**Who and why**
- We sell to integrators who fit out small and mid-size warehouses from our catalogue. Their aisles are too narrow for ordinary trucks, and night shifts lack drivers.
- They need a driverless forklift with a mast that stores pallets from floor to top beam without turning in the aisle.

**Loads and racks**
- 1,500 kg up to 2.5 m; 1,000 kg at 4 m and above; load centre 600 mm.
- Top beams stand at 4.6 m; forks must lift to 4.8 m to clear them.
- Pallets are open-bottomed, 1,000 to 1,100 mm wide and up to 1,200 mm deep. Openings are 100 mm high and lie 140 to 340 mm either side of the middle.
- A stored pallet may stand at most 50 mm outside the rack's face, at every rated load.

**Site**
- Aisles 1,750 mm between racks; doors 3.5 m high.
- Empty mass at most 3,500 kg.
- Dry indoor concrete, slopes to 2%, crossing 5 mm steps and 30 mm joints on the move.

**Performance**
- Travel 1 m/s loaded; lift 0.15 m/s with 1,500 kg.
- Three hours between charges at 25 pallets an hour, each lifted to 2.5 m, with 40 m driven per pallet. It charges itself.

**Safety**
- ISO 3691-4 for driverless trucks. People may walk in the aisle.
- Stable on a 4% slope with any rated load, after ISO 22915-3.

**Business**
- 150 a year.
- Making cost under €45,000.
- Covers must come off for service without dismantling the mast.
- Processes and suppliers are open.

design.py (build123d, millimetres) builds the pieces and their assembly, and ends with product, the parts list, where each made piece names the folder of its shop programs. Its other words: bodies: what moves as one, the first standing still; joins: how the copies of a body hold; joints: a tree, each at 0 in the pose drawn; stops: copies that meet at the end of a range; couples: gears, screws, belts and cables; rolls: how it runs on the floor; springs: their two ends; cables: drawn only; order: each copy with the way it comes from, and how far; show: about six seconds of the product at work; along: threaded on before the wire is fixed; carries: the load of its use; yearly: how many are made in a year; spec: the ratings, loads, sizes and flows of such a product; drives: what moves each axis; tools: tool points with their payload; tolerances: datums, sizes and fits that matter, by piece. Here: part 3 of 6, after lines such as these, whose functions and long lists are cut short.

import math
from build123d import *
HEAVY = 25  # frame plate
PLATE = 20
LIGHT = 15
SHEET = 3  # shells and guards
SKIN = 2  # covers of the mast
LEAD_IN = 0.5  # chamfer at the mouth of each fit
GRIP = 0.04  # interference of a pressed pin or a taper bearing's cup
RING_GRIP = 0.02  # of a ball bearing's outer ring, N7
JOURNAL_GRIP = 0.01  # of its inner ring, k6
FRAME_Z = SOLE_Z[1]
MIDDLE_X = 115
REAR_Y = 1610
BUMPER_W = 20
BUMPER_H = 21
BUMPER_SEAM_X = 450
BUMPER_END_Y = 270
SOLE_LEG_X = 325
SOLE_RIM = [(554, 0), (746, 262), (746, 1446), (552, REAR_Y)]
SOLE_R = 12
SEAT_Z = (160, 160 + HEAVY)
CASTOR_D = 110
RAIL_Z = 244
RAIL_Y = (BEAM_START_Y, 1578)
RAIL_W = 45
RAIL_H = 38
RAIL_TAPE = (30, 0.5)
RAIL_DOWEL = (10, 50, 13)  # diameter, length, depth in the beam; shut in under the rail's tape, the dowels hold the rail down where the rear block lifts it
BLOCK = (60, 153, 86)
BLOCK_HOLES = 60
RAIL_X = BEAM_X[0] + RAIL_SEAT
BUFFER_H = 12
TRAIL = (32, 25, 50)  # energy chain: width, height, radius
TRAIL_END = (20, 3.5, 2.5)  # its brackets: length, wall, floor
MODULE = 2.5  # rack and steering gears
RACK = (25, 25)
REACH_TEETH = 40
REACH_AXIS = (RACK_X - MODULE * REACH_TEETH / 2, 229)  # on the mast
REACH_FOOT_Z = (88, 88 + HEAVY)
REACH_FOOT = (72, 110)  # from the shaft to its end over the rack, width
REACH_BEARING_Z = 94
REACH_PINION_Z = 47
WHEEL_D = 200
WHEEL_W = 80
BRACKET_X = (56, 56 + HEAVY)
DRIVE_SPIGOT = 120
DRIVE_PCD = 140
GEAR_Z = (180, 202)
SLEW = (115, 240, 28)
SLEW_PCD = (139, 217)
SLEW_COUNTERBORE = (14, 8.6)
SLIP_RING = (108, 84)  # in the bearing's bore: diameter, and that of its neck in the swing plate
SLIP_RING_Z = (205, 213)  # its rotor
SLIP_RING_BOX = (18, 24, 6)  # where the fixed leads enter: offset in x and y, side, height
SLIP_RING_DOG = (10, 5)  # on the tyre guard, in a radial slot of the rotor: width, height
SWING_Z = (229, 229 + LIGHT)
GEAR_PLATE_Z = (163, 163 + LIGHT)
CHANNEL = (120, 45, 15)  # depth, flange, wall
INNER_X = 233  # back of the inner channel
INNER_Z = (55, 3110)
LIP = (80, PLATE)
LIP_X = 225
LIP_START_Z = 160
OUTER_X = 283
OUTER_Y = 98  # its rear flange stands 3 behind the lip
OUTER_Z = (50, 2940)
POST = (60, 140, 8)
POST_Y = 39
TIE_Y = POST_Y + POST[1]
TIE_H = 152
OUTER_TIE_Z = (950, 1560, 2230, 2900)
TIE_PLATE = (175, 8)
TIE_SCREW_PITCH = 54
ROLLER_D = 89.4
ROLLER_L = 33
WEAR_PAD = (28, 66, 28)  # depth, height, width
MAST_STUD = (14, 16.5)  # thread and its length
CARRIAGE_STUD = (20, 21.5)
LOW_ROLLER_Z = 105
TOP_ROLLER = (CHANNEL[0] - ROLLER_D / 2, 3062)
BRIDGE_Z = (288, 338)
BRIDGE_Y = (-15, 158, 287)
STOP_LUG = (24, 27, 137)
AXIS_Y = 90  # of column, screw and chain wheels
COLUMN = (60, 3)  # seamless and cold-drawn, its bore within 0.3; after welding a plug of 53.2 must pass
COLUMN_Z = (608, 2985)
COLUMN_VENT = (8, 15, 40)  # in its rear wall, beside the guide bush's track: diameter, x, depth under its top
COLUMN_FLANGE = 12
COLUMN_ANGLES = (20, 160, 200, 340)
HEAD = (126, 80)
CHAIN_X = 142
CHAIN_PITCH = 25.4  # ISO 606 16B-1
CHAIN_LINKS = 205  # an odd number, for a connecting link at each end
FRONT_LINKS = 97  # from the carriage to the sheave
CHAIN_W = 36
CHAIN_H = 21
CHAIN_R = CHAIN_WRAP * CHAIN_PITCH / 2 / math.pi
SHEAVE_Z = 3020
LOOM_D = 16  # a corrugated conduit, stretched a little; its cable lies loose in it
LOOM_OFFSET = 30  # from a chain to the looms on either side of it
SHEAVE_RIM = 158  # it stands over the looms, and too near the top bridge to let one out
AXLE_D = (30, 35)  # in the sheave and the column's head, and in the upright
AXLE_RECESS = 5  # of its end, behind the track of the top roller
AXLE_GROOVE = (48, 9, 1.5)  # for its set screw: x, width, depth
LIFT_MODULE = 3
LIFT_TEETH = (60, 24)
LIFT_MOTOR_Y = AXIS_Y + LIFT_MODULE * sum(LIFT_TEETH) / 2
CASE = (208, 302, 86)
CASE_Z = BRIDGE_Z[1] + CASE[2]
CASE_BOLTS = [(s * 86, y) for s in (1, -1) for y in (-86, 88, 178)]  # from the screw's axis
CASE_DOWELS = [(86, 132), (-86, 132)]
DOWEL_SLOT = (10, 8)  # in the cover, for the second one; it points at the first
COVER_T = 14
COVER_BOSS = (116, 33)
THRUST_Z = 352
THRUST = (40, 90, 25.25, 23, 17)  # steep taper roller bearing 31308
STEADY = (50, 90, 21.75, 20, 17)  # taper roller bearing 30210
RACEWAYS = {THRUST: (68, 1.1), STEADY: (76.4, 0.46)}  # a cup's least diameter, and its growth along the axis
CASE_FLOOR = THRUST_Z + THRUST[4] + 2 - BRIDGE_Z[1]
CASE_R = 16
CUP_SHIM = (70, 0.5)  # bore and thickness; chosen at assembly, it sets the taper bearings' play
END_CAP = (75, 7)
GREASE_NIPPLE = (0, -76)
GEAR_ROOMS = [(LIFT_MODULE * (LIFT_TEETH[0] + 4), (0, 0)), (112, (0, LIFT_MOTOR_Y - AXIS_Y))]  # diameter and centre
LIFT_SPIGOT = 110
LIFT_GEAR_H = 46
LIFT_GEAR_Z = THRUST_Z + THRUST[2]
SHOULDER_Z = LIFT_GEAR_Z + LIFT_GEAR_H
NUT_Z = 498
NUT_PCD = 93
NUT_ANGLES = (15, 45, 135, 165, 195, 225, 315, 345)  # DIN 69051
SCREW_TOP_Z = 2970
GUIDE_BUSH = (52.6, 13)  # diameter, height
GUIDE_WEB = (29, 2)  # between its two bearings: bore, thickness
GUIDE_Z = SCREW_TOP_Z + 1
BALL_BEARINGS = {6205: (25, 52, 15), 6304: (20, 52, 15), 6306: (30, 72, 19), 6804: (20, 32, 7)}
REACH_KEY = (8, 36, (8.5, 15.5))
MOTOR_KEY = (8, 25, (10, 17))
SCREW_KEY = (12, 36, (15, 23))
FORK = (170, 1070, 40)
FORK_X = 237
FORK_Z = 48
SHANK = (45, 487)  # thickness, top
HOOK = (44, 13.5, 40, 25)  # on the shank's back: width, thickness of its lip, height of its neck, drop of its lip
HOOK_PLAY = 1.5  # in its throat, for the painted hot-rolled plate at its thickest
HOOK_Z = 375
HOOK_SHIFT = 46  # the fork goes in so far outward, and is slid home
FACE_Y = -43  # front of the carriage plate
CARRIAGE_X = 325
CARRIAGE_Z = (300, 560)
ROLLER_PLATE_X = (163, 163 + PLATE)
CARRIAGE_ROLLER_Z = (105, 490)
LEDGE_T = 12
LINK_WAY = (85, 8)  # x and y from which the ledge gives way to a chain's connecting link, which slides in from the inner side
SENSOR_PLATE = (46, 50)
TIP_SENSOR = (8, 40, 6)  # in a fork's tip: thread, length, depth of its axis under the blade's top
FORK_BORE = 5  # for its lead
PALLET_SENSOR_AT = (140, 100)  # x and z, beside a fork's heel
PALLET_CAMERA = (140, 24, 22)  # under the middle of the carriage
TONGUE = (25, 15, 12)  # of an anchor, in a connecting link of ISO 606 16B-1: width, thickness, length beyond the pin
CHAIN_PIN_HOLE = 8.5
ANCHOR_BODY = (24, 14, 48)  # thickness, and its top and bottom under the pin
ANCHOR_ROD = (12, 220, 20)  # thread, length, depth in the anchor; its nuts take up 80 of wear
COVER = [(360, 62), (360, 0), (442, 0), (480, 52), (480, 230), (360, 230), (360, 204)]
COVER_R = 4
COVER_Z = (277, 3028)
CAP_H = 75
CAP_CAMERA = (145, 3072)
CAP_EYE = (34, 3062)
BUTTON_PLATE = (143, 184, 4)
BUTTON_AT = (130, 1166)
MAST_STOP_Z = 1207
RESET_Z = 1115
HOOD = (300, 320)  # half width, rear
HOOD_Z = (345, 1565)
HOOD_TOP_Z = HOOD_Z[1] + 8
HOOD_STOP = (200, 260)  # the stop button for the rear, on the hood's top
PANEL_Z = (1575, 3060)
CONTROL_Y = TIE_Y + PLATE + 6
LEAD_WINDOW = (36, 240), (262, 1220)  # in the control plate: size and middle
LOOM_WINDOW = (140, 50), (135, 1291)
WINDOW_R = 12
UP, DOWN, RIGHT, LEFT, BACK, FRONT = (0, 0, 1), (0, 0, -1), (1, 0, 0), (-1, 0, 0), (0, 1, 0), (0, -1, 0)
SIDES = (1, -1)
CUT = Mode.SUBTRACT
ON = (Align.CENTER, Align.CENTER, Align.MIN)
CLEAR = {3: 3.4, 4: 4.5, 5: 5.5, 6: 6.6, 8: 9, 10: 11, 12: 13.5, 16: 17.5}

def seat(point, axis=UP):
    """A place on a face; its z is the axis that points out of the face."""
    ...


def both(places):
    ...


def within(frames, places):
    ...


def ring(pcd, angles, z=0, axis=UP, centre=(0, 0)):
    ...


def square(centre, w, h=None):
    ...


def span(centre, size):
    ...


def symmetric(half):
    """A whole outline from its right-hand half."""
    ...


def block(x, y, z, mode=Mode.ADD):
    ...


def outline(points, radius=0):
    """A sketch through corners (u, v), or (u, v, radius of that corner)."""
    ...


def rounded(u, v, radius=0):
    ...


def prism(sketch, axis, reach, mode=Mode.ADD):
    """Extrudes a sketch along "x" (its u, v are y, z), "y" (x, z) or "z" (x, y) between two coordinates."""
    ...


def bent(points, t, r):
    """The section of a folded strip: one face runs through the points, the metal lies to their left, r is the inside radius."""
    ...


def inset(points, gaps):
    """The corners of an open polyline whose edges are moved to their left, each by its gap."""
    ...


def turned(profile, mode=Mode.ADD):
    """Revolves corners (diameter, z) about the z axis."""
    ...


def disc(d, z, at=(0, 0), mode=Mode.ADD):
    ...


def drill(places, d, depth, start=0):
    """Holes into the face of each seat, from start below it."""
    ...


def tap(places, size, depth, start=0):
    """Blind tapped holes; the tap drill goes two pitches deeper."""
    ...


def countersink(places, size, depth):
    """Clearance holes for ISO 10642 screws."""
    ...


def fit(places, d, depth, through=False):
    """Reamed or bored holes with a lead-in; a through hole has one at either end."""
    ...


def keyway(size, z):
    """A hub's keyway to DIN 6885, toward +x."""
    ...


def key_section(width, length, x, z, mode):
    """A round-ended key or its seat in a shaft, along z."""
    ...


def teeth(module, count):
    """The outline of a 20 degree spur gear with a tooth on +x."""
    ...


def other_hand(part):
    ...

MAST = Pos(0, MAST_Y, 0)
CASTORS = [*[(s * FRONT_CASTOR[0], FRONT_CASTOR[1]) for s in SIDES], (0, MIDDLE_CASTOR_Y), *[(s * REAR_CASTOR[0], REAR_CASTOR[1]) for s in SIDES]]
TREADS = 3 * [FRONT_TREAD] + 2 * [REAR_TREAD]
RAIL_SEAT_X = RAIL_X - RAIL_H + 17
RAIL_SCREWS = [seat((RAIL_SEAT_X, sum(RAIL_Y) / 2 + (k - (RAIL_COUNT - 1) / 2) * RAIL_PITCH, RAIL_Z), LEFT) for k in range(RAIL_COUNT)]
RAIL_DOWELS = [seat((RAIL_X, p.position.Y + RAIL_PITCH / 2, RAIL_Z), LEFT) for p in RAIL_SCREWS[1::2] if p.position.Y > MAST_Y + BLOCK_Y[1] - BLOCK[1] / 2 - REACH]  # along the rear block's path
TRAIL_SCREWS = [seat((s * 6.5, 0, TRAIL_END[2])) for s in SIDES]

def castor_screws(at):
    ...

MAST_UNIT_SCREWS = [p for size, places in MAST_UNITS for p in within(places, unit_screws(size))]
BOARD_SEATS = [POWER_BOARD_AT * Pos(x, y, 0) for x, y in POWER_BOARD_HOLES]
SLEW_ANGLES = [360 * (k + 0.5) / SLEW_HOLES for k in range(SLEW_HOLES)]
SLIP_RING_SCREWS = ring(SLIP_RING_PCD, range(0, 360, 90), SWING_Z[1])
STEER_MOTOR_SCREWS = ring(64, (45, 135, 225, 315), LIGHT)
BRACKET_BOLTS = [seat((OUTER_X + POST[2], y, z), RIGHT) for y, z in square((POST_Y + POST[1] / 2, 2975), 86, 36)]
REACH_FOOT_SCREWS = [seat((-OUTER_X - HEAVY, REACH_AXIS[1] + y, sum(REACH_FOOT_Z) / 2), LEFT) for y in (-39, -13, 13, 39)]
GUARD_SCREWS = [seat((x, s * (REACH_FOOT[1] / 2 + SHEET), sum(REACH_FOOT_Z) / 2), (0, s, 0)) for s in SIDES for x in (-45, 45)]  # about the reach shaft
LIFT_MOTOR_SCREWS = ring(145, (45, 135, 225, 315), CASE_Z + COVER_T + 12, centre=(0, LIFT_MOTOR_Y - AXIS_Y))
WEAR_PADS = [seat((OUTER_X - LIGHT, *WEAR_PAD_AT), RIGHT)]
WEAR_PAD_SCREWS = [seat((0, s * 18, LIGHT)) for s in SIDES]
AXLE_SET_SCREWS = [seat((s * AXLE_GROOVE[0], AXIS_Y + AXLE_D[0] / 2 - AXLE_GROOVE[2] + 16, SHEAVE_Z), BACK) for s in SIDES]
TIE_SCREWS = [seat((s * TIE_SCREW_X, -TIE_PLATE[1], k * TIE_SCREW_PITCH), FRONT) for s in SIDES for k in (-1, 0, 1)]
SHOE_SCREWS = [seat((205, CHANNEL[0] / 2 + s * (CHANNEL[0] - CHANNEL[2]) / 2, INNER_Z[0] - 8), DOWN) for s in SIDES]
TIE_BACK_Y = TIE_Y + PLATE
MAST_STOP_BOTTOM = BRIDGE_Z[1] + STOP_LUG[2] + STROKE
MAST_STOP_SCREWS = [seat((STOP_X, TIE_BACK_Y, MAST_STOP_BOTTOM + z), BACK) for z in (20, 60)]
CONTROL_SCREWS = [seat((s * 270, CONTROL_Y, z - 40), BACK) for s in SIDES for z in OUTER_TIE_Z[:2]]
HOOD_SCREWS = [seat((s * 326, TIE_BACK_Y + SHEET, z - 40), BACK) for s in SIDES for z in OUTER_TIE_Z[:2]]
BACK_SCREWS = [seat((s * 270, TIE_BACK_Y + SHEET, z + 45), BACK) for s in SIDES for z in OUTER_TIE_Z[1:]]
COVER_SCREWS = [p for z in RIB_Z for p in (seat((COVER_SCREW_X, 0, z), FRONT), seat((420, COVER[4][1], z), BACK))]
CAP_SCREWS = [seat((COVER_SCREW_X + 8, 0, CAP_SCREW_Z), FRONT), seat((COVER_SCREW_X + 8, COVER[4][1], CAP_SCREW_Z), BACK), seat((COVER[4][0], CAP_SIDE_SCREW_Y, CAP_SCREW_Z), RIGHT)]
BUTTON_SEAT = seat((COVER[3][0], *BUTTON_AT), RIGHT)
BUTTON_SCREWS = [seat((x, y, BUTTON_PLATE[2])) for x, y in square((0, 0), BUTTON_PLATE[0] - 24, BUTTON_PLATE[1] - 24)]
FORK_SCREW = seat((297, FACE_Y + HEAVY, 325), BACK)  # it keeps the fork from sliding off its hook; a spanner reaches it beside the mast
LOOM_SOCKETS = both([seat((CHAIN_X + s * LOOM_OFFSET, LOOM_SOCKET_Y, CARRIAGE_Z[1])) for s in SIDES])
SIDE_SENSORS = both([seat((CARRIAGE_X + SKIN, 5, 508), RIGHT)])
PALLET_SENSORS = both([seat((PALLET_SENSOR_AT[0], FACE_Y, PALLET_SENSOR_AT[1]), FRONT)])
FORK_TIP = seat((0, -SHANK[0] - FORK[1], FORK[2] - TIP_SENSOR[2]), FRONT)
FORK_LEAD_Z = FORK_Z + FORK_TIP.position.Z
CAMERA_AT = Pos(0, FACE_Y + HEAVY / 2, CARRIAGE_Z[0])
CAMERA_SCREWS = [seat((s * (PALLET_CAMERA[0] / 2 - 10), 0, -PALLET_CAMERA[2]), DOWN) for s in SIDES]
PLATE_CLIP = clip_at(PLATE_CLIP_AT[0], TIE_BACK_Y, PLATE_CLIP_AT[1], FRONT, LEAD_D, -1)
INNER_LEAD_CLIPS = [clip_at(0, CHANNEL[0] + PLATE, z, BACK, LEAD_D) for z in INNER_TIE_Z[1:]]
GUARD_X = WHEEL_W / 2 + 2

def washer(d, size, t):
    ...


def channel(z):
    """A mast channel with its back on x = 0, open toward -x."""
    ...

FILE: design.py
def make_roller_bracket():
    y, z = TOP_ROLLER
    with BuildPart() as bracket:
        with BuildSketch(Plane.YZ):
            with Locations((y, z)):
                Circle(40)
            add(outline([(POST_Y + 8, OUTER_Z[1]), (TIE_Y - 5, OUTER_Z[1]), (TIE_Y - 5, z + 40, 30), (y, z + 40), (y, z - 40), (POST_Y + 8, z - 52)]))
        extrude(amount=LIGHT / 2, both=True)
        drill([seat((LIGHT / 2, y, z), RIGHT)], MAST_STUD[0], LIGHT)
        drill([seat((LIGHT / 2, p.position.Y, p.position.Z), RIGHT) for p in BRACKET_BOLTS], 12, LIGHT)
        drill([seat((LIGHT / 2, p.position.Y, p.position.Z), RIGHT) for p in within(WEAR_PADS, WEAR_PAD_SCREWS)], 10, LIGHT)  # wide, to set the pad
    return bracket.part


def make_wear_pad():
    with BuildPart() as pad:  # with the roller it holds the lip both ways
        block(span(0, WEAR_PAD[0]), span(0, WEAR_PAD[1]), (-WEAR_PAD[2], 0))
        tap(WEAR_PAD_SCREWS, 8, 18, LIGHT)
    return pad.part


def make_mast_stop():
    with BuildPart() as stop:
        block(span(0, STOP_LUG[0] + 4), (-35, 0), (0, 80))
        tap([seat((0, 0, p.position.Z - MAST_STOP_BOTTOM), BACK) for p in MAST_STOP_SCREWS], 10, 20)
    return stop.part


def chain_pin_hole(y):
    drill([seat((TONGUE[0] / 2, y, 0), RIGHT)], CHAIN_PIN_HOLE, TONGUE[0])


def make_chain_anchor():
    (w, t, end), (body, neck, foot), (thread, _, depth) = TONGUE, ANCHOR_BODY, ANCHOR_ROD
    with BuildPart() as anchor:  # its rod draws it toward the bridge, to even the chains and take up their wear
        prism(outline(symmetric([(body / 2, -foot), (body / 2, -neck), (t / 2, -neck, 2), (t / 2, end, 5)])), "x", span(0, w))
        chain_pin_hole(0)
        tap([seat((0, 0, -foot), DOWN)], thread, depth + 3)
    return anchor.part


# ==== Reach drive

def make_reach_foot():
    reach = -OUTER_X - REACH_AXIS[0]
    with BuildPart() as foot:  # it roofs the pinion and its mesh
        block((reach, REACH_FOOT[0]), span(0, REACH_FOOT[1]), (0, HEAVY))
        fit([seat((0, 0, HEAVY))], BALL_BEARINGS[6205][1] - RING_GRIP, REACH_FOOT_Z[1] - REACH_BEARING_Z)
        disc(45, (0, HEAVY), mode=CUT)
        tap([seat((reach, p.position.Y - REACH_AXIS[1], HEAVY / 2), LEFT) for p in REACH_FOOT_SCREWS], 10, 22)
        tap(within([Pos(0, 0, -REACH_FOOT_Z[0])], GUARD_SCREWS), 5, 12, SHEET)
    return foot.part


def make_pinion_guard():
    near, notch = 1 - OUTER_X - REACH_AXIS[0], (MODULE * (REACH_TEETH / 2 - 1) - 3, FRAME_Z + RACK[1] + 3)
    low, top = REACH_PINION_Z + 1, REACH_FOOT_Z[1]
    with BuildPart() as guard:  # one ahead of the pinion and one behind it; the rack passes 3 from its notch
        prism(outline([(near, low), (notch[0], low), notch, (REACH_FOOT[0], notch[1]), (REACH_FOOT[0], top), (near, top)], 3), "y", span(0, SHEET))
        drill([seat((p.position.X, SHEET / 2, p.position.Z), BACK) for p in GUARD_SCREWS[:2]], CLEAR[5], SHEET)
    return guard.part


REACH_SHAFT_Z = (REACH_PINION_Z + 8, REACH_BEARING_Z + 15, BRIDGE_Z[1] - 4, BRIDGE_Z[1] + 37)  # end, shoulder, shoulder, end
REACH_KEY_Z = (REACH_SHAFT_Z[0] + 20, REACH_SHAFT_Z[3] - 20)


def make_reach_shaft():
    (a, b, c, d), journal = REACH_SHAFT_Z, 25 + JOURNAL_GRIP
    with BuildPart() as shaft:
        turned([(0, a), (24, a), (24.98, a + 0.5), (24.98, REACH_BEARING_Z), (journal, REACH_BEARING_Z + 0.5), (journal, b), (32, b), (32, c), (24.98, c), (24.98, d - 0.5), (24, d), (0, d)])
        for z in REACH_KEY_Z:
            key_section(*REACH_KEY, z, CUT)
        tap([seat((0, 0, a), DOWN)], 8, 18)
    return shaft.part


def make_reach_pinion():
    h = REACH_BEARING_Z - REACH_PINION_Z
    with BuildPart() as gear:
        prism(teeth(MODULE, REACH_TEETH), "z", (0, RACK[1]))
        turned([(0, RACK[1]), (42, RACK[1]), (42, h - 1), (33, h - 1), (33, h), (0, h)])
        fit([seat((0, 0, h))], 25, h)
        disc(36, (0, 7.5), mode=CUT)
        keyway(REACH_KEY, (0, h))
    return gear.part


# ==== Lift drive

def case_outline():
    return rounded(span(0, CASE[0]), (BRIDGE_Y[0] - AXIS_Y, BRIDGE_Y[0] - AXIS_Y + CASE[1]), CASE_R)


def make_gear_case():
    with BuildPart() as case:  # packed with grease, and closed on liquid sealant
        prism(case_outline(), "z", (0, CASE[2]))
        for d, at in GEAR_ROOMS:
            disc(d, (CASE_FLOOR, CASE[2]), at, CUT)
        fit([seat((0, 0, CASE_FLOOR))], THRUST[1] - GRIP, BRIDGE_Z[1] + CASE_FLOOR - THRUST_Z)
        fit([seat((0, 0, 0), DOWN)], END_CAP[0], CASE_FLOOR)
        drill([seat((x, y, CASE[2])) for x, y in CASE_BOLTS], CLEAR[10], CASE[2])
        fit([seat((x, y, CASE[2])) for x, y in CASE_DOWELS], 8, 16)
    return case.part


def make_case_cover():
    d, h = COVER_BOSS
    with BuildPart() as cover:
        prism(case_outline(), "z", (0, COVER_T))
        disc(d, (0, h))
        fit([seat((0, 0, 0), DOWN)], STEADY[1] - GRIP, SHOULDER_Z + STEADY[2] + CUP_SHIM[1] - CASE_Z)
        fit([seat((0, 0, h))], 72, h)  # for the shaft seal
        fit([seat((0, LIFT_MOTOR_Y - AXIS_Y, COVER_T))], LIFT_SPIGOT + 0.04, COVER_T)
        drill([seat((x, y, COVER_T)) for x, y in CASE_BOLTS], CLEAR[10], COVER_T)
        fit([seat((*CASE_DOWELS[0], 0), DOWN)], 8, COVER_T)
        with BuildSketch():
            with Locations(CASE_DOWELS[1]):
                SlotOverall(*DOWEL_SLOT)
        extrude(amount=COVER_T, mode=CUT)
        drill([seat((p.position.X, p.position.Y, COVER_T)) for p in LIFT_MOTOR_SCREWS], 8, COVER_T)
        drill([seat((*GREASE_NIPPLE, COVER_T))], 6, COVER_T)
    return cover.part


def make_lift_gear():
    with BuildPart() as gear:
        prism(teeth(LIFT_MODULE, LIFT_TEETH[0]), "z", (3, LIFT_GEAR_H - 3))
        disc(60, (0, LIFT_GEAR_H))
        fit([seat((0, 0, LIFT_GEAR_H))], THRUST[0], LIFT_GEAR_H, through=True)
        keyway(SCREW_KEY, (0, LIFT_GEAR_H))
    return gear.part


def make_lift_pinion():
    h = LIFT_GEAR_H - 4
    with BuildPart() as gear:
        prism(teeth(LIFT_MODULE, LIFT_TEETH[1]), "z", (0, h))
        fit([seat((0, 0, h))], 28, h)
        disc(38, (0, 7), mode=CUT)
        keyway(MOTOR_KEY, (0, h))
    return gear.part


def make_screw_washer():
    return washer(54, 12, 10)

def make_nut_housing():
    top = COLUMN_Z[0] - COLUMN_FLANGE - NUT_Z
    with BuildPart() as housing:
        turned([(76, 0), (108, 0), (110, 1), (110, top - 1), (108, top), (76, top), (75, top - 0.5), (75, 0.5)])
        tap(ring(NUT_PCD, NUT_ANGLES, 0, DOWN), 10, 22)
        tap(ring(NUT_PCD, COLUMN_ANGLES, top), 8, 21)
    return housing.part


def make_column_flange():
    with BuildPart() as flange:  # its holes are wide: the nut finds its place with the mast down, and is then screwed tight
        disc(110, (-COLUMN_FLANGE, 0))
        disc(55, (-COLUMN_FLANGE, 0), mode=CUT)
        drill(ring(NUT_PCD, COLUMN_ANGLES), 10, COLUMN_FLANGE)
    return flange.part


def make_column():
    w, t = COLUMN
    with BuildPart() as column:
        prism(rounded(span(0, w), span(0, w), 2 * t), "z", (0, COLUMN_Z[1] - COLUMN_Z[0]))
        prism(rounded(span(0, w - 2 * t), span(0, w - 2 * t), t), "z", (0, COLUMN_Z[1] - COLUMN_Z[0]), CUT)
        d, x, depth = COLUMN_VENT
        drill([seat((x, w / 2, COLUMN_Z[1] - COLUMN_Z[0] - depth), BACK)], d, t)  # the air that the screw displaces passes here, and spares the nut's wipers
    return column.part


GUIDE_BEARING = BALL_BEARINGS[6804]
GUIDE_CLIP_Z = GUIDE_Z + 2 * GUIDE_BEARING[2] + GUIDE_WEB[1] + 0.1


def make_guide_bush():
    (d, h), (web, t), (_, outside, width) = GUIDE_BUSH, GUIDE_WEB, GUIDE_BEARING
    bore = outside - 2 * GRIP
    with BuildPart() as bush:  # it steadies the screw's top: it slides in the column, 0.7 from each wall, and the screw turns in its two bearings
        turned([(bore + 1, 0), (d - 3, 0), (d, 3), (d, h - 3), (d - 3, h), (bore + 1, h), (bore, h - 0.5), (bore, width + t), (web, width + t), (web, width), (bore, width), (bore, 0.5)])
    return bush.part


HEAD_Z = (COLUMN_Z[1], INNER_Z[1])
ENCODER_POCKET = (84, 42, 64, 9)  # width, depth, height, corner
ENCODER_Z = 3072


def make_column_head():
    front = -HEAD[1] / 2
    with BuildPart() as head:
        block(span(0, HEAD[0]), span(0, HEAD[1]), HEAD_Z)
        prism(rounded(span(0, ENCODER_POCKET[0]), span(ENCODER_Z, ENCODER_POCKET[2]), ENCODER_POCKET[3]), "y", (front, front + ENCODER_POCKET[1]), CUT)
        drill([seat((0, 0, HEAD_Z[0]), DOWN)], 40, 10)  # for the screw's end
        fit([seat((HEAD[0] / 2, 0, SHEAVE_Z), RIGHT)], AXLE_D[0], HEAD[0], through=True)
        drill([seat((p.position.X, -front, SHEAVE_Z), BACK) for p in AXLE_SET_SCREWS], 8, -front)
        drill([seat((s * 22, -front, ENCODER_Z), BACK) for s in SIDES], CLEAR[5], HEAD[1] - ENCODER_POCKET[1])
        drill([seat((0, -front, ENCODER_Z), BACK)], 14.5, HEAD[1] - ENCODER_POCKET[1])
    return head.part


# ==== Inner mast: one weldment with the column, which its ties keep from buckling; the axles' bores are reamed in line afterwards

def make_right_inner_upright():
    middle = CHANNEL[0] / 2
    with BuildPart() as upright:
        channel(INNER_Z)
        drill([seat((0, OUTER_Y - middle, LOW_ROLLER_Z), RIGHT)], MAST_STUD[0], CHANNEL[2])
        fit([seat((0, AXIS_Y - middle, SHEAVE_Z), RIGHT)], AXLE_D[1], CHANNEL[1])  # it runs on along the rear flange
        tap(within([Pos(-INNER_X, -middle, 8)], SHOE_SCREWS), 8, 16)
    return upright.part


def make_left_inner_upright():
    return other_hand(make_right_inner_upright())


def flat_bar(x, y, z):
    with BuildPart() as bar:
        Box(x, y, z, align=ON)
    return bar.part


def make_lip():
    return flat_bar(*LIP, INNER_Z[1] - LIP_START_Z)  # the top roller bears on it


def make_inner_tie():
    with BuildPart() as tie:
        Box(2 * LIP_X - LIP[0], PLATE, TIE_H, align=ON)
        tap([seat((INNER_LEAD_CLIPS[0].position.X, PLATE / 2, TIE_H / 2), BACK)], 5, 10)
    return tie.part


def make_stop_lug():
    return flat_bar(*STOP_LUG)


def make_carriage_stop():
    return flat_bar(INNER_X - CHANNEL[2] - ROLLER_PLATE_X[0], 40, LIGHT)


def make_top_bridge():
    with BuildPart() as bridge:
        block((-INNER_X, INNER_X), (0, CHANNEL[0] + LIP[1]), (0, PLATE))
    return bridge.part


def make_tie_block():
    with BuildPart() as bar:
        block(span(0, HEAVY), (0, COLUMN[0]), span(0, TIE_H))
        tap([seat((0, 0, k * TIE_SCREW_PITCH), FRONT) for k in (-1, 0, 1)], 6, 14)
    return bar.part


def make_tie_plate():
    with BuildPart() as plate:
        block(span(0, TIE_PLATE[0]), (-TIE_PLATE[1], 0), span(0, TIE_H))
        drill(TIE_SCREWS, CLEAR[6], TIE_PLATE[1])
    return plate.part


def make_shoe():
    with BuildPart() as shoe:  # it closes the channel under the carriage
        block((ROLLER_PLATE_X[0], INNER_X), span(0, CHANNEL[0] + 16), (0, 8))
        countersink(within([Pos(0, -CHANNEL[0] / 2, 8 - INNER_Z[0])], SHOE_SCREWS), 8, 8)
    return shoe.part


def chain_track():
    """Corners (diameter, z) of the rim on which a chain's plates and rollers ride."""
    plates, rollers = 2 * CHAIN_R - CHAIN_H - 2.6, 2 * CHAIN_R - 16.1
    return [(plates, -8), (rollers - 1, -8), (rollers, -7.5), (rollers, 7.5), (rollers - 1, 8), (plates, 8)]


SHEAVE_W = 2 * LOOM_OFFSET + LOOM_D + 6
SHEAVE_BEARING = BALL_BEARINGS[6306]


def make_sheave():
    w, rim, groove, track = SHEAVE_W / 2, SHEAVE_RIM, 2 * CHAIN_R - LOOM_D - 0.4, chain_track()
    bore, seat_z = SHEAVE_BEARING[1] - RING_GRIP, w - 2 - SHEAVE_BEARING[2]
    flank = [(track[0][0], CHAIN_W / 2 + 1), (rim, CHAIN_W / 2 + 1), (rim, LOOM_OFFSET - LOOM_D / 2 - 0.5), (groove, LOOM_OFFSET - LOOM_D / 2 - 0.5),
             (groove, LOOM_OFFSET + LOOM_D / 2 + 0.5), (rim, LOOM_OFFSET + LOOM_D / 2 + 0.5), (rim, w), (bore + 1, w), (bore, w - 0.5), (bore, seat_z), (62, seat_z)]
    with BuildPart() as sheave:  # the chain runs in the middle, a loom on either side
        turned([*track, *flank, *[(d, -z) for d, z in reversed(flank)]])
    return sheave.part


AXLE_X = (HEAD[0] / 2 - 32, INNER_X - AXLE_RECESS)


def make_sheave_axle():
    (d, big), (x, w, depth) = [size - 0.02 for size in AXLE_D], AXLE_GROOVE
    (near, far), root = span(x - AXLE_X[0], w), AXLE_D[0] - 2 * depth
    shoulder, length = CHAIN_X + SHEAVE_W / 2 - 2 + 0.1 - AXLE_X[0], AXLE_X[1] - AXLE_X[0]
    with BuildPart() as axle:  # its shoulder holds bearings and spacers to the column's head, and a set screw in its groove holds it there
        turned([(0, 0), (d - 2, 0), (d, 1), (d, near), (root, near), (root, far), (d, far), (d, shoulder), (big - 1, shoulder), (big, shoulder + 0.5), (big, length - 0.5), (big - 1, length), (0, length)])
        tap([seat((0, 0, length))], 8, 16)  # for drawing it out
    return axle.part


SPACER_L = CHAIN_X - SHEAVE_W / 2 + 2 - HEAD[0] / 2 - 0.1


def make_axle_spacer():
    with BuildPart() as spacer:
        disc(40, (0, SPACER_L))
        disc(30.4, (0, SPACER_L), mode=CUT)
    return spacer.part


# ==== Carriage: one weldment, with the forks hooked into it

def make_carriage_plate():
    low, top = CARRIAGE_Z
    edge, (tip, lug) = FORK_X - FORK[0] / 2, (PALLET_SENSOR_AT[0] - 13, span(PALLET_SENSOR_AT[1], 30))
    half = [(edge, low), (edge, lug[1]), (tip, lug[1], 10), (tip, lug[0], 10), (edge, lug[0]), (edge, INNER_Z[0]), (OUTER_X - 8, INNER_Z[0]), (OUTER_X - 8, low), (CARRIAGE_X, low), (CARRIAGE_X, top - 14), (CARRIAGE_X - 14, top)]
    with BuildPart() as plate:
        prism(outline(symmetric(half)), "y", (0, HEAVY))
        for s in SIDES:  # keyholes for the forks' hooks
            near, far = span(FORK_X, HOOK[0] + 8)
            step, foot, head = far - 4, HOOK_Z - HOOK[3] - 3, HOOK_Z + HOOK[2] + 3
            prism(outline([(s * x, z) for x, z in ((near, HOOK_Z), (step, HOOK_Z), (step, foot), (far + HOOK_SHIFT - 1, foot), (far + HOOK_SHIFT - 1, head), (near, head))], 3), "y", (0, HEAVY), CUT)
        home = Pos(0, -FACE_Y, 0)
        drill(within([home], both([FORK_SCREW])), CLEAR[16], HEAVY)
        drill(within([home], PALLET_SENSORS), PALLET_EYE[0], HEAVY)  # in a lug beside each fork
        drill(both([seat((FORK_X, 0, FORK_LEAD_Z), FRONT)]), 14, HEAVY)  # for the plug of the fork's lead
        tap(within([home * CAMERA_AT], CAMERA_SCREWS), 5, 15, PALLET_CAMERA[2])
    return plate.part


def make_carriage_head():
    h = CARRIAGE_Z[1] - SHANK[1] - 1.5
    with BuildPart() as bar:
        prism(outline(symmetric([(CARRIAGE_X, -h), (CARRIAGE_X, -14), (CARRIAGE_X - 14, 0)])), "y", (-PLATE, 0))
    return bar.part


def make_centre_panel():
    return flat_bar(2 * FORK_X - FORK[0] - 3, PLATE, SHANK[1] - CARRIAGE_Z[0] - 6)


def make_roller_plate():
    front, top = FACE_Y + HEAVY, CARRIAGE_Z[1] - LEDGE_T
    with BuildPart() as plate:  # its top is stepped under the loom's socket
        prism(outline([(front, INNER_Z[0]), (100, INNER_Z[0], 10), (100, top, 5), (34, top), (34, top - 22, 6), (front, top - 22)]), "x", span(0, PLATE))
        drill([seat((PLATE / 2, CHANNEL[0] / 2, z), RIGHT) for z in CARRIAGE_ROLLER_Z], CARRIAGE_STUD[0], PLATE)
    return plate.part


def make_ledge():
    front = FACE_Y + HEAVY
    half = [(CARRIAGE_X - 14, front), (CARRIAGE_X - 14, -4), (ROLLER_PLATE_X[1] + 1, -4), (ROLLER_PLATE_X[1] + 1, LINK_WAY[1]), LINK_WAY, (LINK_WAY[0], 33)]
    with BuildPart() as ledge:
        prism(outline(symmetric(half)), "z", (0, LEDGE_T))
        drill(within([Pos(0, 0, LEDGE_T - CARRIAGE_Z[1])], LOOM_SOCKETS), 12, LEDGE_T)
    return ledge.part


def make_carriage_side():
    with BuildPart() as plate:
        block(span(0, LEDGE_T), (FACE_Y + HEAVY, POST_Y - 8), (CARRIAGE_Z[0], CARRIAGE_Z[1] - 14))
        drill([seat((LEDGE_T / 2, SIDE_SENSORS[0].position.Y, SIDE_SENSORS[0].position.Z), RIGHT)], 18.5, LEDGE_T)
        drill([seat((LEDGE_T / 2, -2, z), RIGHT) for z in (325, 458)], 9, LEDGE_T)
    return plate.part


def make_sensor_plate():
    with BuildPart() as plate:
        prism(rounded(span(0, SENSOR_PLATE[0]), span(0, SENSOR_PLATE[1]), 3), "z", (-SKIN, 0))
        disc(18.5, (-SKIN, 0), mode=CUT)
    return plate.part


def make_chain_clamp():
    (w, t, end), pin = TONGUE, AXIS_Y - CHAIN_R - FACE_Y - HEAVY
    (near, far), root = span(pin, t), (-63, -13)
    with BuildPart() as clamp:  # the carriage hangs on the chain by its tongue, and nothing draws it down
        prism(outline([(0, root[0]), (far, root[0], 5), (far, end, 5), (near, end, 5), (near, root[1], 2), (0, root[1])]), "x", span(0, w))
        chain_pin_hole(pin)
    return clamp.part


FORK_TAPS = [seat((s * (FORK_SCREW.position.X - FORK_X), 0, FORK_SCREW.position.Z - FORK_Z), BACK) for s in SIDES]


def make_fork():
    w, length, t = FORK
    face, top = -SHANK[0], SHANK[1] - FORK_Z
    with BuildPart() as fork:  # the blade tapers from below
        prism(outline([(0, 0, 30), (0, top), (face + 15, top), (face, top - 15), (face, t, 20), (face - length, t), (face - length, t - 12), (face - length / 2, 0)]), "x", span(0, w))
        neck, lip = HOOK_Z - FORK_Z, HEAVY + HOOK_PLAY
        prism(outline([(0, neck), (lip, neck), (lip, neck - HOOK[3]), (lip + HOOK[1], neck - HOOK[3], 5), (lip + HOOK[1], neck + HOOK[2], 12), (0, neck + HOOK[2])]), "x", span(0, HOOK[0]))
        drill(FORK_TAPS, 16, 28)
        drill([FORK_TIP], TIP_SENSOR[0], TIP_SENSOR[1] + 2)
        drill([FORK_TIP], FORK_BORE, length + SHANK[0])
    return fork.part


# ==== Covers of the mast

def make_right_mast_cover():
    with BuildPart() as cover:
        prism(bent(COVER, SKIN, COVER_R), "z", COVER_Z)
        drill(COVER_SCREWS, CLEAR[4], SKIN)
        block((COVER[0][0], COVER[0][0] + 8), (0, COVER[4][1]), (COVER_Z[0], RAIL_Z + BLOCK[2] / 2 + 3), CUT)  # over the rail's blocks
        prism(rounded(span(BUTTON_AT[0], 80), span(BUTTON_AT[1], 150), 10), "x", (COVER[3][0] - SKIN, COVER[3][0]), CUT)
        drill(within([BUTTON_SEAT], BUTTON_SCREWS), 5.4, SKIN, BUTTON_PLATE[2])
    return cover.part


def make_left_mast_cover():
    return other_hand(make_right_mast_cover())


def make_right_cap():
    edge = COVER[1:6]
    z = COVER_Z[1], COVER_Z[1] + CAP_H
    with BuildPart() as cap:
        prism(outline(edge, COVER_R + SKIN), "z", z)
        fillet(cap.edges().group_by(Axis.Z)[-1], 2)
        prism(outline(inset([edge[-1], *edge, edge[0]], [SHEET] * 6), COVER_R + SKIN - SHEET), "z", (z[0], z[1] - SHEET), CUT)
        drill(CAP_SCREWS, CLEAR[4], SHEET)
        drill([seat((COVER[3][0], *CAP_CAMERA), RIGHT)], 16.5, SHEET)
        drill([seat((COVER[0][0], *CAP_EYE), LEFT)], 18.5, SHEET)
    return cap.part


def make_left_cap():
    return other_hand(make_right_cap())


def make_button_plate():
    w, h, t = BUTTON_PLATE
    with BuildPart() as plate:
        prism(rounded(span(0, w), span(0, h), 14), "z", (0, t))
        drill(BUTTON_SCREWS, CLEAR[4], t)
        drill([seat((0, z - BUTTON_AT[1], t)) for z in (MAST_STOP_Z, RESET_Z)], 22.3, t)
    return plate.part


def make_back_panel():
    with BuildPart() as panel:
        block(span(0, 2 * COVER[0][0] - 4), (0, SHEET), PANEL_Z)
        home = Pos(0, -TIE_BACK_Y, 0)
        drill(within([home], BACK_SCREWS), CLEAR[6], SHEET)
    return panel.part


def make_control_plate():
    t = CONTROL_Y - TIE_BACK_Y
    with BuildPart() as plate:
        prism(rounded(span(0, 2 * HOOD[0] - 16), (OUTER_TIE_Z[0] - 60, HOOD_Z[1] - 20), 8), "y", (0, t))
        home = Pos(0, -TIE_BACK_Y, 0)
        for (w, h), (x, z) in (LEAD_WINDOW, LOOM_WINDOW):
            for s in SIDES:
                prism(rounded(span(s * x, w), span(z, h), WINDOW_R), "y", (0, t), CUT)
        drill(within([home], CONTROL_SCREWS), CLEAR[6], t)
        drill(within([home], MAST_UNIT_SCREWS), 5, t, 4)
        drill(within([home], BOARD_SEATS), 3, t, 10)
        drill([home * PLATE_CLIP], 5, t)
    return plate.part


def make_hood():
    x, depth = HOOD[0], HOOD[1] - TIE_BACK_Y
    flange = OUTER_X + POST[0]
    with BuildPart() as hood:
        prism(bent([(flange, SHEET), (x, SHEET), (x, depth), (-x, depth), (-x, SHEET), (-flange, SHEET)], SHEET, SHEET), "z", HOOD_Z)
        prism(bent([(depth, HOOD_Z[1] - 10), (depth, HOOD_TOP_Z), (SHEET + 1, HOOD_TOP_Z)], SHEET, SHEET), "x", span(0, 2 * x - 14))
        drill(within([Pos(0, -TIE_BACK_Y, 0)], HOOD_SCREWS), CLEAR[6], SHEET)
        drill([seat((HOOD_STOP[0], HOOD_STOP[1] - TIE_BACK_Y, HOOD_TOP_Z))], 22.3, SHEET)
        with BuildSketch(Plane.XZ.offset(-depth)):  # vents, low and high
            with Locations((0, HOOD_Z[0] + 120), (0, HOOD_Z[1] - 120)):
                with GridLocations(160, 20, 3, 5):
                    SlotOverall(120, 8)
        extrude(amount=SHEET, mode=CUT)
    return hood.part


# ==== Bought: fasteners, bearings, seals

CAP_HEAD = {3: 5.5, 4: 7, 5: 8.5, 6: 10, 8: 13, 10: 16, 12: 18, 16: 24}
HEX_HEAD = {16: (24, 10)}
ANCHOR_NUT = (18, 10.8)  # across flats, height
BUTTON_HEAD = {3: 5.7, 4: 7.6, 5: 9.5, 6: 10.5}
SLEW_SPLIT = sum(SLEW[:2]) / 2


def socket(size, top, depth):
    with BuildSketch(Plane.XY.offset(top)) as hexagon:
        RegularPolygon(size / 2, 6, major_radius=False)
    extrude(hexagon.sketch, amount=-depth, mode=CUT)


def shank(d, length):
    return [(0, -length), (d - 1.2, -length), (d, 0.6 - length)]


def make_cap_screw(d, length):
    with BuildPart() as screw:
        turned([*shank(d, length), (d, 0), (CAP_HEAD[d], 0), (CAP_HEAD[d], 0.9 * d), (CAP_HEAD[d] - 0.18 * d, d), (0, d)])
        socket(0.8 * d, d, 0.55 * d)
    return screw.part


def make_button_screw(d, length):
    head = BUTTON_HEAD[d]
    with BuildPart() as screw:
        turned([*shank(d, length), (d, 0), (head, 0), (head, 0.1 * d), (0.82 * head, 0.33 * d), (0.76 * d, 0.55 * d), (0, 0.55 * d)])
        socket(0.6 * d, 0.55 * d, 0.35 * d)
    return screw.part


def make_sunk_screw(d, length):
    with BuildPart() as screw:
        turned([*shank(d, length), (d, -0.62 * d), (2.24 * d, 0), (0, 0)])
        socket(0.6 * d, 0, 0.44 * d)
    return screw.part


def make_hex_screw(d, length):
    flats, h = HEX_HEAD[d]
    with BuildPart() as screw:
        turned([*shank(d, length), (d, 0), (0, 0)])
        with BuildSketch():
            RegularPolygon(flats / 2, 6, major_radius=False)
        extrude(amount=h)
    return screw.part


def make_set_screw(d, length):
    with BuildPart() as screw:
        turned([*shank(d, length), (d, 0), (0, 0)])
        socket(d / 2, 0, 0.75 * d)
    return screw.part


def make_dowel(d, length):
    with BuildPart() as pin:
        turned([(0, 0), (0.8 * d, 0), (d, 0.1 * d), (d, length - 0.1 * d), (0.8 * d, length), (0, length)])
    return pin.part


def make_hex_nut():
    with BuildPart() as nut:
        with BuildSketch():
            RegularPolygon(ANCHOR_NUT[0] / 2, 6, major_radius=False)
            Circle(ANCHOR_ROD[0] / 2, mode=CUT)
        extrude(amount=ANCHOR_NUT[1])
    return nut.part


def make_anchor_rod():
    d, length, _ = ANCHOR_ROD
    with BuildPart() as rod:
        turned([*shank(d, length), (d, 0), (0, 0)])
    return rod.part


def make_clinch_nut():
    with BuildPart() as nut:
        turned([(4, -0.9), (5.4, -0.9), (5.4, 0), (7.9, 0), (7.9, 2), (4, 2)])
    return nut.part


def make_standoff():
    with BuildPart() as post:
        with BuildSketch():
            RegularPolygon(5.5 / 2, 6, major_radius=False)
        extrude(amount=-10)
        disc(3, (-15.5, -10))
        disc(3, (-7, 0), mode=CUT)
    return post.part


def make_flat_ring(bore, outside, t):
    with BuildPart() as part:
        disc(outside, (0, t))
        disc(bore, (0, t), mode=CUT)
    return part.part


def make_grease_nipple():
    with BuildPart() as nipple:
        turned([*shank(6, 5.5), (6, 3), (4.9, 4.4), (4.9, 5.8), (6.5, 6.8), (6.5, 7.9), (3.2, 10.5), (0, 10.5)])
        with BuildSketch():
            RegularPolygon(7 / 2, 6, major_radius=False, rotation=30)
        extrude(amount=3)
        disc(2.5, (-5.5, 3), mode=CUT)
    return nipple.part


def make_end_cap():
    d, h = END_CAP
    with BuildPart() as cap:
        turned([(0, 0), (d, 0), (d, h - 1), (d - 1, h), (d - 5, h), (d - 5, 2), (0, 2)])
    return cap.part


def make_ring(bore, outside, width, seated):
    """A bearing's ring or a bush; the edges of the diameter that is seated are chamfered."""
    with BuildPart() as part:
        disc(outside, (0, width))
        disc(bore, (0, width), mode=CUT)
        chamfer(part.edges().filter_by(GeomType.CIRCLE).filter_by(lambda edge: abs(2 * edge.radius - seated) < 0.01), LEAD_IN)
    return part.part


def race(number):
    bore, outside, _ = BALL_BEARINGS[number]
    return bore + 0.32 * (outside - bore)


def make_inner_ring(number):
    bore, _, width = BALL_BEARINGS[number]
    return make_ring(bore, race(number), width, bore)


def make_outer_ring(number):
    _, outside, width = BALL_BEARINGS[number]
    return make_ring(race(number) + 0.1, outside, width, outside)


def raceway(bearing, z):
    least, growth = RACEWAYS[bearing]
    return least + growth * z


def make_taper_cup(bearing):
    outside, width = bearing[1], bearing[4]
    with BuildPart() as cup:
        turned([(raceway(bearing, 0), 0), (outside - 2, 0), (outside, 1), (outside, width), (raceway(bearing, width), width)])
    return cup.part


def make_taper_cone(bearing):
    bore, _, total, width, cup = bearing
    low = total - width
    with BuildPart() as cone:  # with its rollers and cage
        turned([(bore, low), (raceway(bearing, low) - 0.1, low), (raceway(bearing, cup) - 0.1, cup), (bore + 20, cup), (bore + 20, total), (bore, total)])
    return cone.part


def slew_track(play):
    h = SLEW[2]
    return [(SLEW_SPLIT + play, 0), (SLEW_SPLIT + play, h / 2 - 6), (SLEW_SPLIT + 12 + play, h / 2), (SLEW_SPLIT + play, h / 2 + 6), (SLEW_SPLIT + play, h)]


def make_slew_inner_ring():
    with BuildPart() as inner:
        turned([(SLEW[0], 0), *slew_track(0), (SLEW[0], SLEW[2])])
        drill(ring(SLEW_PCD[0], SLEW_ANGLES, SLEW[2]), 8, SLEW[2])
    return inner.part


def make_slew_outer_ring():
    with BuildPart() as outer:
        turned([(SLEW[1], LEAD_IN), (SLEW[1] - 2 * LEAD_IN, 0), *slew_track(0.1), (SLEW[1], SLEW[2])])
        drill(ring(SLEW_PCD[1], SLEW_ANGLES, SLEW[2]), CLEAR[8], SLEW[2])
        drill(ring(SLEW_PCD[1], SLEW_ANGLES, SLEW[2]), *SLEW_COUNTERBORE)
    return outer.part


def make_circlip(groove, thickness):
    with BuildPart() as clip:
        with BuildSketch():
            with Locations((0, 0.5)):
                Circle(groove / 2 + 2.2)
            with Locations((0, -groove / 2 - 1.5)):
                RectangleRounded(11.6, 5, 1)
            Circle(groove / 2, mode=CUT)
            Rectangle(3.6, groove, align=(Align.CENTER, Align.MAX), mode=CUT)
            with Locations(*[(s * 3.8, -groove / 2 - 1.6) for s in SIDES]):
                Circle(1, mode=CUT)
        extrude(amount=thickness)
    return clip.part


def make_shaft_seal():
    with BuildPart() as seal:
        turned([(72, 0), (72, 8), (52, 8), (50, 3), (53, 0), (56, 0), (56, 6), (68, 6), (68, 0)])
    return seal.part


def make_key(size):
    width, length, (foot, top) = size
    with BuildPart() as key:
        with BuildSketch():
            SlotOverall(length, width)
        extrude(amount=top - foot)
        chamfer(key.faces().sort_by(Axis.Z)[0].edges() + key.faces().sort_by(Axis.Z)[-1].edges(), 0.3)
    return key.part


def keyed(size, shafts):
    return within(shafts, [Pos(size[2][0], 0, 0) * Rot(0, 90, 0)])


# ==== Bought: wheels, guides, chains

CASTOR_PLATE = (130, 12)
CASTOR_AXLES = [seat((x, y - tread[0], CASTOR_D / 2), RIGHT) for (x, y), tread in zip(CASTORS, TREADS)]
CASTOR_TOP = SEAT_Z[0] - CASTOR_PLATE[1]


def make_castor_plate():
    with BuildPart() as plate:
        prism(rounded(span(0, CASTOR_PLATE[0]), span(0, CASTOR_PLATE[0]), 10), "z", (CASTOR_TOP, SEAT_Z[0]))
        turned([(84.2, CASTOR_TOP - 16), (108, CASTOR_TOP - 16), (112, CASTOR_TOP), (96.2, CASTOR_TOP), (96.2, CASTOR_TOP - 10.1), (84.2, CASTOR_TOP - 10.1)])
        drill(castor_screws((0, 0)), 10, CASTOR_PLATE[1], HEAVY)
    return plate.part


def make_castor_fork(tread):
    low, trail = CASTOR_D + 6, tread[0]
    with BuildPart() as fork:
        turned([(0, low), (104, low), (104, CASTOR_TOP - 16.1), (84, CASTOR_TOP - 16.1), (84, CASTOR_TOP - 10), (96, CASTOR_TOP - 10), (96, CASTOR_TOP - 0.05), (0, CASTOR_TOP - 0.05)])
        prism(outline([(-46, low), (-trail - 26, 32, 20), (20 - trail, 32, 20), (44, low)]), "x", span(0, 16))
        drill([seat((8, -trail, CASTOR_D / 2), RIGHT)], 25.1, 16)
    return fork.part


def make_castor_wheels(tread):
    _, count, w, _ = tread
    starts = [10 + k * (w + 1) for k in range(count)]
    discs = [corner for z in starts for corner in ((40, z), (CASTOR_D - 4, z), (CASTOR_D, z + 2), (CASTOR_D, z + w - 2), (CASTOR_D - 4, z + w), (40, z + w))]
    half = [(25, 8.1), (40, 8.1), *discs, (0, starts[-1] + w)]
    with BuildPart() as wheels:
        turned([*half, *[(d, -z) for d, z in reversed(half)]])
    return wheels.part


def rail_section(play):
    """The rail's foot is on u = 0; the rollers run in the two grooves."""
    half = [(0, RAIL_W / 2 + play), (-19 + play, RAIL_W / 2 + play), (-23 + play, RAIL_W / 2 - 4 + play), (-27 - play, RAIL_W / 2 - 4 + play), (-31 - play, RAIL_W / 2 + play), (-RAIL_H - play, RAIL_W / 2 + play)]
    return outline([*half, *[(u, -v) for u, v in reversed(half)]])


def make_rail():
    with BuildPart() as rail:
        prism(rail_section(0), "y", RAIL_Y)
        places = [seat((-RAIL_H, p.position.Y, 0), LEFT) for p in RAIL_SCREWS]
        block((-RAIL_H, RAIL_TAPE[1] - RAIL_H), RAIL_Y, span(0, RAIL_TAPE[0]), CUT)
        drill(places, 14, RAIL_H)
        drill(places, 20, RAIL_SEAT_X - RAIL_X + RAIL_H)
        fit([seat((-RAIL_H, p.position.Y, 0), LEFT) for p in RAIL_DOWELS], RAIL_DOWEL[0], RAIL_H)
    return rail.part


def make_rail_tape():
    with BuildPart() as tape:  # it covers the screws and dowels, so that the block's wipers run on a smooth face
        block((-RAIL_H, RAIL_TAPE[1] - RAIL_H), RAIL_Y, span(0, RAIL_TAPE[0] - 0.1))
    return tape.part


BLOCK_TAPS = [seat((-BLOCK[0], y, z), LEFT) for y, z in square((0, 0), BLOCK_HOLES)]


def make_rail_block():
    with BuildPart() as runner:
        block((-BLOCK[0], -9.5), span(0, BLOCK[1]), span(0, BLOCK[2]))
        prism(rail_section(0.04), "y", span(0, BLOCK[1]), CUT)
        drill(BLOCK_TAPS, 10, 23)
    return runner.part


def make_roller_stud(thread):
    with BuildPart() as stud:  # a small axial roller stands out of its face, between the holes for a pin spanner
        turned([*shank(*thread), (thread[0], 0), (60, 0), (60, 3.9), (50, 3.9), (50, 25.1), (60, 25.1), (60, 30), (24, 30), (20, ROLLER_L), (0, ROLLER_L)])
        drill(ring(38, (0, 180), 30), 6, 8)
    return stud.part


def make_roller_ring():
    with BuildPart() as tyre:
        turned([(50.1, 4), (ROLLER_D - 4, 4), (ROLLER_D, 6), (ROLLER_D, 27), (ROLLER_D - 5, 30), (60.4, 30), (60.4, 25), (50.1, 25)])
    return tyre.part


def chain_pins():
    """The chain's pins about the sheave, upward along y: from the carriage on -x, over the top, and down to the anchor."""
    wrap, pins = math.pi * CHAIN_R, []
    for k in range(CHAIN_LINKS + 1):
        s = (k - FRONT_LINKS) * CHAIN_PITCH
        pins.append(Vector(-CHAIN_R, s) if s <= 0 else Vector(CHAIN_R, wrap - s) if s >= wrap else Vector(-CHAIN_R, 0).rotate(Axis.Z, -math.degrees(s / CHAIN_R)))
    return pins


def chain_link(width, gap, pin, length, bore=0):
    with BuildPart() as link:
        with BuildSketch():
            SlotCenterToCenter(CHAIN_PITCH, CHAIN_H)
        extrude(amount=width / 2, both=True)
        Box(2 * CHAIN_PITCH, CHAIN_H, gap, mode=CUT)
        with GridLocations(CHAIN_PITCH, 0, 2, 1):
            Cylinder(pin / 2, length)
            if bore:
                Cylinder(bore / 2, width, mode=CUT)
    return link.part


def make_chain():
    pins = chain_pins()
    inner, outer = chain_link(25.45, 17.02, 15.88, 17.02, 8.8), chain_link(31.75, 25.55, 8.28, CHAIN_W)
    places = [Location((p + q) / 2, (0, 0, math.degrees(math.atan2(q.Y - p.Y, q.X - p.X)))) for p, q in zip(pins, pins[1:])]
    return Part([solid.moved(place) for k, place in enumerate(places) for solid in (inner if k % 2 else outer).solids()])


def bumper(path):
    with BuildPart() as edge:
        prism(bent(path, BUMPER_W, SOLE_R), "z", (FRAME_Z - BUMPER_H, FRAME_Z))
        chamfer(edge.edges().group_by(Axis.Z)[-1], 3)
    return edge.part


def make_right_tip_bumper():
    return bumper([(BUMPER_SEAM_X - 0.5, 0), (SOLE_LEG_X, 0), (SOLE_LEG_X, BUMPER_END_Y - 1)])


def make_right_side_bumper():
    return bumper([(0.5, REAR_Y), *reversed(SOLE_RIM), (BUMPER_SEAM_X + 0.5, 0)])


def make_right_middle_bumper():
    return bumper([(MIDDLE_X, BUMPER_END_Y - 1), (MIDDLE_X, 0), (0.5, 0)])


def make_buffer():
    with BuildPart() as buffer:
        turned([(0, -10), (6, -10), (6, 0), (20, 0), (20, BUFFER_H - 2), (17, BUFFER_H), (0, BUFFER_H)])
    return buffer.part


def make_trail_end():
    (w, h, _), (length, wall, floor) = TRAIL, TRAIL_END
    with BuildPart() as bracket:
        block(span(0, w), span(0, length), (0, h))
        block(span(0, w - 2 * wall), span(0, length), (floor, h), CUT)
        countersink(TRAIL_SCREWS, 4, floor)
    return bracket.part


# ==== Bought: drives

HUB_D = 176
MOTOR_BOX_Z = 166
LOCK_ROD_Z = (-63, PLATE - 1)
LIFT_BOX = (65, 105), (170, 260)  # the lift motor's terminal box: x and z
GEARBOX_TAPS = ring(DRIVE_PCD, range(0, 360, 60), BRACKET_X[0])
STEER_TAPS = [p * Pos(0, 0, -LIGHT) for p in STEER_MOTOR_SCREWS]

STEER_PINION_Z = GEAR_Z[0] - 1 - GEAR_PLATE_Z[0]
STEER_SHAFT_END = GEAR_Z[1] - GEAR_PLATE_Z[0] - 0.5
STEER_KEY_Z = STEER_PINION_Z + 11
LIFT_MOTOR = MAST * Pos(0, LIFT_MOTOR_Y, CASE_Z + COVER_T)
LIFT_MOTOR_L = (270, 330, 362)  # to the ends of stator, brake and encoder
LIFT_PINION_Z = LIFT_GEAR_Z + 2 - CASE_Z - COVER_T
LIFT_SHAFT = LIFT_MOTOR * Rot(0, 0, 180 / LIFT_TEETH[1])
MOTOR_KEY_Z = LIFT_PINION_Z + 25
SCREW_END_Z = THRUST_Z + THRUST[2] - THRUST[3]
SCREW_KEY_Z = LIFT_GEAR_Z + LIFT_GEAR_H / 2
THREAD_Z = (462, SCREW_TOP_Z)
REACH_MOTOR = MAST * Pos(*REACH_AXIS, BRIDGE_Z[1])
REACH_MOTOR_L = (120, 270)  # to the ends of gearbox and motor


def make_tyre():
    with BuildPart() as tyre:
        turned([(HUB_D, -WHEEL_W / 2), (WHEEL_D - 8, -WHEEL_W / 2), (WHEEL_D, 4 - WHEEL_W / 2), (WHEEL_D, WHEEL_W / 2 - 4), (WHEEL_D - 8, WHEEL_W / 2), (HUB_D, WHEEL_W / 2)])
    return tyre.part


def hub_track(play):
    return [(0, -30 - play), (140 + 2 * play, -30 - play), (140 + 2 * play, -10 - play), (152 + 2 * play, -10 - play), (152 + 2 * play, 25 + play), (140 + 2 * play, 25 + play)]


def make_wheel_hub():
    with BuildPart() as hub:
        turned([*hub_track(0.05), (140.1, WHEEL_W / 2), (HUB_D, WHEEL_W / 2), (HUB_D, -WHEEL_W / 2), (0, -WHEEL_W / 2)])
    return hub.part


def make_hub_gearbox():
    with BuildPart() as gearbox:
        turned([*hub_track(0), (140, 44), (156, 44), (156, BRACKET_X[0]), (DRIVE_SPIGOT, BRACKET_X[0]), (DRIVE_SPIGOT, BRACKET_X[0] + 8), (0, BRACKET_X[0] + 8)])
        drill(GEARBOX_TAPS, 8, 18)
    return gearbox.part


def make_travel_motor():
    with BuildPart() as motor:  # stator, brake, encoder
        turned([(0, BRACKET_X[0] + 8), (118, BRACKET_X[0] + 8), (118, 138), (114, 140), (103, 140), (103, 174), (99, 176), (60, 176), (60, 189), (56, 191), (0, 191)])
        block(span(0, 40), (0, MOTOR_BOX_Z - WHEEL_D / 2), (BRACKET_X[1] + 6, 130))  # terminal box
    return motor.part


def slip_ring_hub(play):
    top = SLIP_RING_Z[1]
    return [(0, top + 14 + play), (60 + 2 * play, top + 14 + play), (60 + 2 * play, top + 8 - play), (50 + 2 * play, top + 8 - play), (50 + 2 * play, top + play)]


def make_slip_ring_stator():
    (d, neck), (offset, side, h) = SLIP_RING, SLIP_RING_BOX
    with BuildPart() as stator:
        turned([*slip_ring_hub(0.05), (d, SLIP_RING_Z[1] + 0.05), (d, SWING_Z[0]), (neck, SWING_Z[0]), (neck, SWING_Z[1]), (0, SWING_Z[1])])
        prism(rounded(span(offset, side), span(-offset, side), 2), "z", (SWING_Z[1], SWING_Z[1] + h))
        drill(SLIP_RING_SCREWS, 4, 12, LIGHT)
    return stator.part


def make_slip_ring_rotor():
    (d, _), (low, top), (w, h) = SLIP_RING, SLIP_RING_Z, SLIP_RING_DOG
    with BuildPart() as rotor:
        turned([*slip_ring_hub(0), (d, top), (d, low), (0, low)])
        block(span(GUARD_X + SKIN / 2, 3 * SKIN), span(0, w + 0.4), (low, low + h + 2), CUT)
    return rotor.part
